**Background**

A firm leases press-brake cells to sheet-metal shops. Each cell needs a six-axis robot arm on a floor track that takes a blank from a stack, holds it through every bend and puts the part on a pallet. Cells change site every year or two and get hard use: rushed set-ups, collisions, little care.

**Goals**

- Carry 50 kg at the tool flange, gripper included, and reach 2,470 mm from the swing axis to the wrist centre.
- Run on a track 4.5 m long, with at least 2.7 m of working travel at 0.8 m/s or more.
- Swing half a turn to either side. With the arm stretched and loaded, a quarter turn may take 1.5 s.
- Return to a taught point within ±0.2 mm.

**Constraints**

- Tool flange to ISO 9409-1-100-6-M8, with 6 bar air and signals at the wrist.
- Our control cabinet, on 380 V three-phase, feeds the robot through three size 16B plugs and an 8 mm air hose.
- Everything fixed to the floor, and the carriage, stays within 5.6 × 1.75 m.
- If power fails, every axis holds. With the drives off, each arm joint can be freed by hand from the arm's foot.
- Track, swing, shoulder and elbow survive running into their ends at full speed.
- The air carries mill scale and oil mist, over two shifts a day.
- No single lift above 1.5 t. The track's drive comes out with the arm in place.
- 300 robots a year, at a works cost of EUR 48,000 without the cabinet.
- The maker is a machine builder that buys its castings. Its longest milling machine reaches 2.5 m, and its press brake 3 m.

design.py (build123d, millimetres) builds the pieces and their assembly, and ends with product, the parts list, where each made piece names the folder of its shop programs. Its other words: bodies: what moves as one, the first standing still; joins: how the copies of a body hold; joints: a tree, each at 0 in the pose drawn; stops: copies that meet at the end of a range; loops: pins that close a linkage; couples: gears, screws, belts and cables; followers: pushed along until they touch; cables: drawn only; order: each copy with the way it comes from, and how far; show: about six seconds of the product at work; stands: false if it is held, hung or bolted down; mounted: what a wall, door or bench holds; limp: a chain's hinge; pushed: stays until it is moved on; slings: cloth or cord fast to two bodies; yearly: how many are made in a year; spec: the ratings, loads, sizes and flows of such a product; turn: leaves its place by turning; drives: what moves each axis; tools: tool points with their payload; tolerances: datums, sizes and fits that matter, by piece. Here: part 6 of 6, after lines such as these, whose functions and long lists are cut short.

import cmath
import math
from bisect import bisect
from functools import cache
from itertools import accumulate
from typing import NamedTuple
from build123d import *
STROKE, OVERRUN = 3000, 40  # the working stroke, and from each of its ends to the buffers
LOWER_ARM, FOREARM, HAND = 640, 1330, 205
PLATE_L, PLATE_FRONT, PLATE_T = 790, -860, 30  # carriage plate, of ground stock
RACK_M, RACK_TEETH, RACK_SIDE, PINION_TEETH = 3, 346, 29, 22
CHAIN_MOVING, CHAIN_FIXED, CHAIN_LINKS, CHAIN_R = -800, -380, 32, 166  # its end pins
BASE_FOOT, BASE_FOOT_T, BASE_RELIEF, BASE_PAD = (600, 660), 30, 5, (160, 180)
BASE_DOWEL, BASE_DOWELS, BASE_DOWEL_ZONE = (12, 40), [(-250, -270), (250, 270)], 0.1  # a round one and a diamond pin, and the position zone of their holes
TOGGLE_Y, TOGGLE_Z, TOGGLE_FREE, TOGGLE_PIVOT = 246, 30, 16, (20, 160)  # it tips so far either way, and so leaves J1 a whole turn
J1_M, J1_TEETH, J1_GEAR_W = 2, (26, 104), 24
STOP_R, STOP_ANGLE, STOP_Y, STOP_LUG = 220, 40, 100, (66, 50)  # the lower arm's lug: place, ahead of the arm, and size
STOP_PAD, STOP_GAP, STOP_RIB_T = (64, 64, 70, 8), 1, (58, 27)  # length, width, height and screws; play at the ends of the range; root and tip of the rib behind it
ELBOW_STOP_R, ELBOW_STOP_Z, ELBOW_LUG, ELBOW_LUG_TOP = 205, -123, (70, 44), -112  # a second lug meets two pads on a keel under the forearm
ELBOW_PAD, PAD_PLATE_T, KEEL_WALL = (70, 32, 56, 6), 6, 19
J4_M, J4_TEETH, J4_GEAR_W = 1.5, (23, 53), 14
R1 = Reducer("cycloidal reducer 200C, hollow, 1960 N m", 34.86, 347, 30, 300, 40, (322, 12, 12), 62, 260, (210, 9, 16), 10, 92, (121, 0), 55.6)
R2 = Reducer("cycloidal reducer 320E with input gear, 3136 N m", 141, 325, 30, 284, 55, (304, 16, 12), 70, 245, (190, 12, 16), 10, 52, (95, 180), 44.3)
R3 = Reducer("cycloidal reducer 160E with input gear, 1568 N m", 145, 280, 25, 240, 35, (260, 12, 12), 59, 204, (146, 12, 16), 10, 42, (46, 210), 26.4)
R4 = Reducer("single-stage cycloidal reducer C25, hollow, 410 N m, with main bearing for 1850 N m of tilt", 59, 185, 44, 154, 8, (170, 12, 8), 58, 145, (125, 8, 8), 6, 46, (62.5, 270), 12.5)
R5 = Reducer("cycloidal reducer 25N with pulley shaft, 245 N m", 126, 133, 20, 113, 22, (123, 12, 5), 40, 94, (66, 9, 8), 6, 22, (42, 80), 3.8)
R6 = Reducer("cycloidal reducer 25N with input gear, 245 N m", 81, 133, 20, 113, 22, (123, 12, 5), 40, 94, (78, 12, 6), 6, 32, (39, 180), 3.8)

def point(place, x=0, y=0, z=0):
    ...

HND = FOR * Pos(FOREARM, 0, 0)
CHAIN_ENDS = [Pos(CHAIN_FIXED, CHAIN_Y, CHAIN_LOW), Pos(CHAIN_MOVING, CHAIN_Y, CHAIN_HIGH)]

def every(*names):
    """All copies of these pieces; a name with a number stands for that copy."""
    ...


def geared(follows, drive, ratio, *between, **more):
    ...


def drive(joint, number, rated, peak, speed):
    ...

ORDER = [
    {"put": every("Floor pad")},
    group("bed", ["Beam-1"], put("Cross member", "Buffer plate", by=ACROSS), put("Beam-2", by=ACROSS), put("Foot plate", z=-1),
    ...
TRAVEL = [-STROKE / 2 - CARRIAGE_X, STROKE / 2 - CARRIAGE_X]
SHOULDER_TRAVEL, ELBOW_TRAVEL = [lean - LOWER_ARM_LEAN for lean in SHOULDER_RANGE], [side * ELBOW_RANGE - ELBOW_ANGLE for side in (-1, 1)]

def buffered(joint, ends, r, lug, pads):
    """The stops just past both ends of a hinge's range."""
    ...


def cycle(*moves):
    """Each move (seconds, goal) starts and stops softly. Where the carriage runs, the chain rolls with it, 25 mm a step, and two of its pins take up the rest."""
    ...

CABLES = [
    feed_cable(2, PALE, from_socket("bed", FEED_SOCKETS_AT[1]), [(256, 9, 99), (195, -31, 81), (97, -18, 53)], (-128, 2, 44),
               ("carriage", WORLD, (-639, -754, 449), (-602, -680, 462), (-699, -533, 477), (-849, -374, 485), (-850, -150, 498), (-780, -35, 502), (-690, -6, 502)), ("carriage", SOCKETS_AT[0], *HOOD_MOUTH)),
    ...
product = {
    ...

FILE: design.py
    "loops": [{"between": [f"link {CHAIN_LINKS}", "carriage"], "at": point(CHAIN_ENDS[1]), "axis": [0, 1, 0]}],
    "stops": [{"joint": "track", "at": TRAVEL[0] - OVERRUN, "between": ["Striker-1", "Buffer-3"]}, {"joint": "track", "at": TRAVEL[1] + OVERRUN, "between": ["Striker-2", "Buffer-1"]},
              *({"joint": "swing stop", "at": 2 * TOGGLE_FREE * k, "between": ["Swing stop-1", buffer]} for k, buffer in enumerate(every("Swing buffer"))),
              *buffered("shoulder", SHOULDER_TRAVEL, STOP_R + STOP_PAD[0] / 2, "Lower arm-1", every("Shoulder buffer")),
              *buffered("elbow", ELBOW_TRAVEL, ELBOW_STOP_R + ELBOW_PAD[0] / 2, "Lower arm-1", every("Elbow buffer")[::-1])],
    "followers": [{"joint": "swing stop", "between": ["Swing stop-1", "Swing pin-1"], "pushed": True}],

    "couples": [  # the cell's fence keeps hands from arm, chain and track pinion; it isn't drawn
        geared("track pinion", "track", 360 / (math.pi * RACK_M * PINION_TEETH), "Track pinion", "Rack"),
        geared("J7 rotor", "track pinion", 10, "Track gearbox input", "Track gearbox output", unit=True),
        geared("J1 input", "swing", R1.ratio, "J1 reducer input", "J1 reducer output", unit=True), geared("J1 rotor", "J1 input", -J1_TEETH[1] / J1_TEETH[0], "J1 pinion", "J1 centre gear"),
        geared("J2 rotor", "shoulder", R2.ratio, "J2 input gear", "J2 reducer output", unit=True), geared("J3 rotor", "elbow", -R3.ratio, "J3 input gear", "J3 reducer output", unit=True),
        geared("J4 input", "roll", R4.ratio, "J4 reducer input", "J4 reducer output", unit=True), geared("J4 rotor", "J4 input", -J4_TEETH[1] / J4_TEETH[0], "J4 pinion", "J4 centre gear"),
        geared("J5 input", "bend", -R5.ratio, "J5 pulley shaft", "J5 reducer output", unit=True),
        {"follows": "J5 rotor", "drive": "J5 input", "between": ["Pulley-1", "Pulley-2"], "belt": "Belt-1"},
        geared("J6 rotor", "turn", R6.ratio, "J6 input gear", "J6 reducer output", unit=True),
    ],
    # rated: the motor's torque x ratio x 0.8 (0.95 on the track); peak: three times that; or the gearing's own rating, where that is lower
    "drives": [drive("track", "J7", 4100, 9400, 1000), drive("swing", "J1", 1590, 4700, 125), drive("shoulder", "J2", 3130, 7800, 120), drive("elbow", "J3", 1560, 3900, 120),
               drive("roll", "J4", 260, 780, 215), drive("bend", "J5", 240, 610, 165), drive("turn", "J6", 155, 460, 230)],
    "tools": [{"on": "Tool flange-1", "at": point(HND, HAND), "payload_kg": 50}],
    "slings": [[copy, "bed", "carriage"] for copy in every("Left bellows", "Right bellows")],
    "cables": CABLES,
    "order": ORDER,
    # the two drill jigs are bored from one master, so that any arm goes onto any carriage
    "tolerances": {name: {"features": [{"at": [x, y, z], "size": "H7", "position": BASE_DOWEL_ZONE} for x, y in BASE_DOWELS]} for name, z in (("Carriage plate", -PLATE_T / 2), ("Base", BASE_FOOT_T / 2))},
    "stands": False,
    "mounted": every("Floor pad", "Trough"),
    "show": cycle((1.5, {"track": -600, "swing": -70, "shoulder": 60, "elbow": 50, "bend": 65}),
                  (2, {"track": 600, "swing": 90, "shoulder": 55, "elbow": 62, "bend": -115, "turn": 90}),
                  (0.8, {"shoulder": 50, "elbow": 48, "bend": -55}), (1, {"roll": 180, "turn": -90}),
                  (1.6, {"track": 0, "swing": 0, "shoulder": 0, "elbow": 0, "roll": 0, "bend": 0, "turn": 0})),
    # the mass is an estimate: an arm of 590 kg, a carriage of 380 and a track of 1,100
    "spec": {"grams": 2070000, "volts": 380, "mates": [["Tool flange-1", "PCD 100"]]},
}
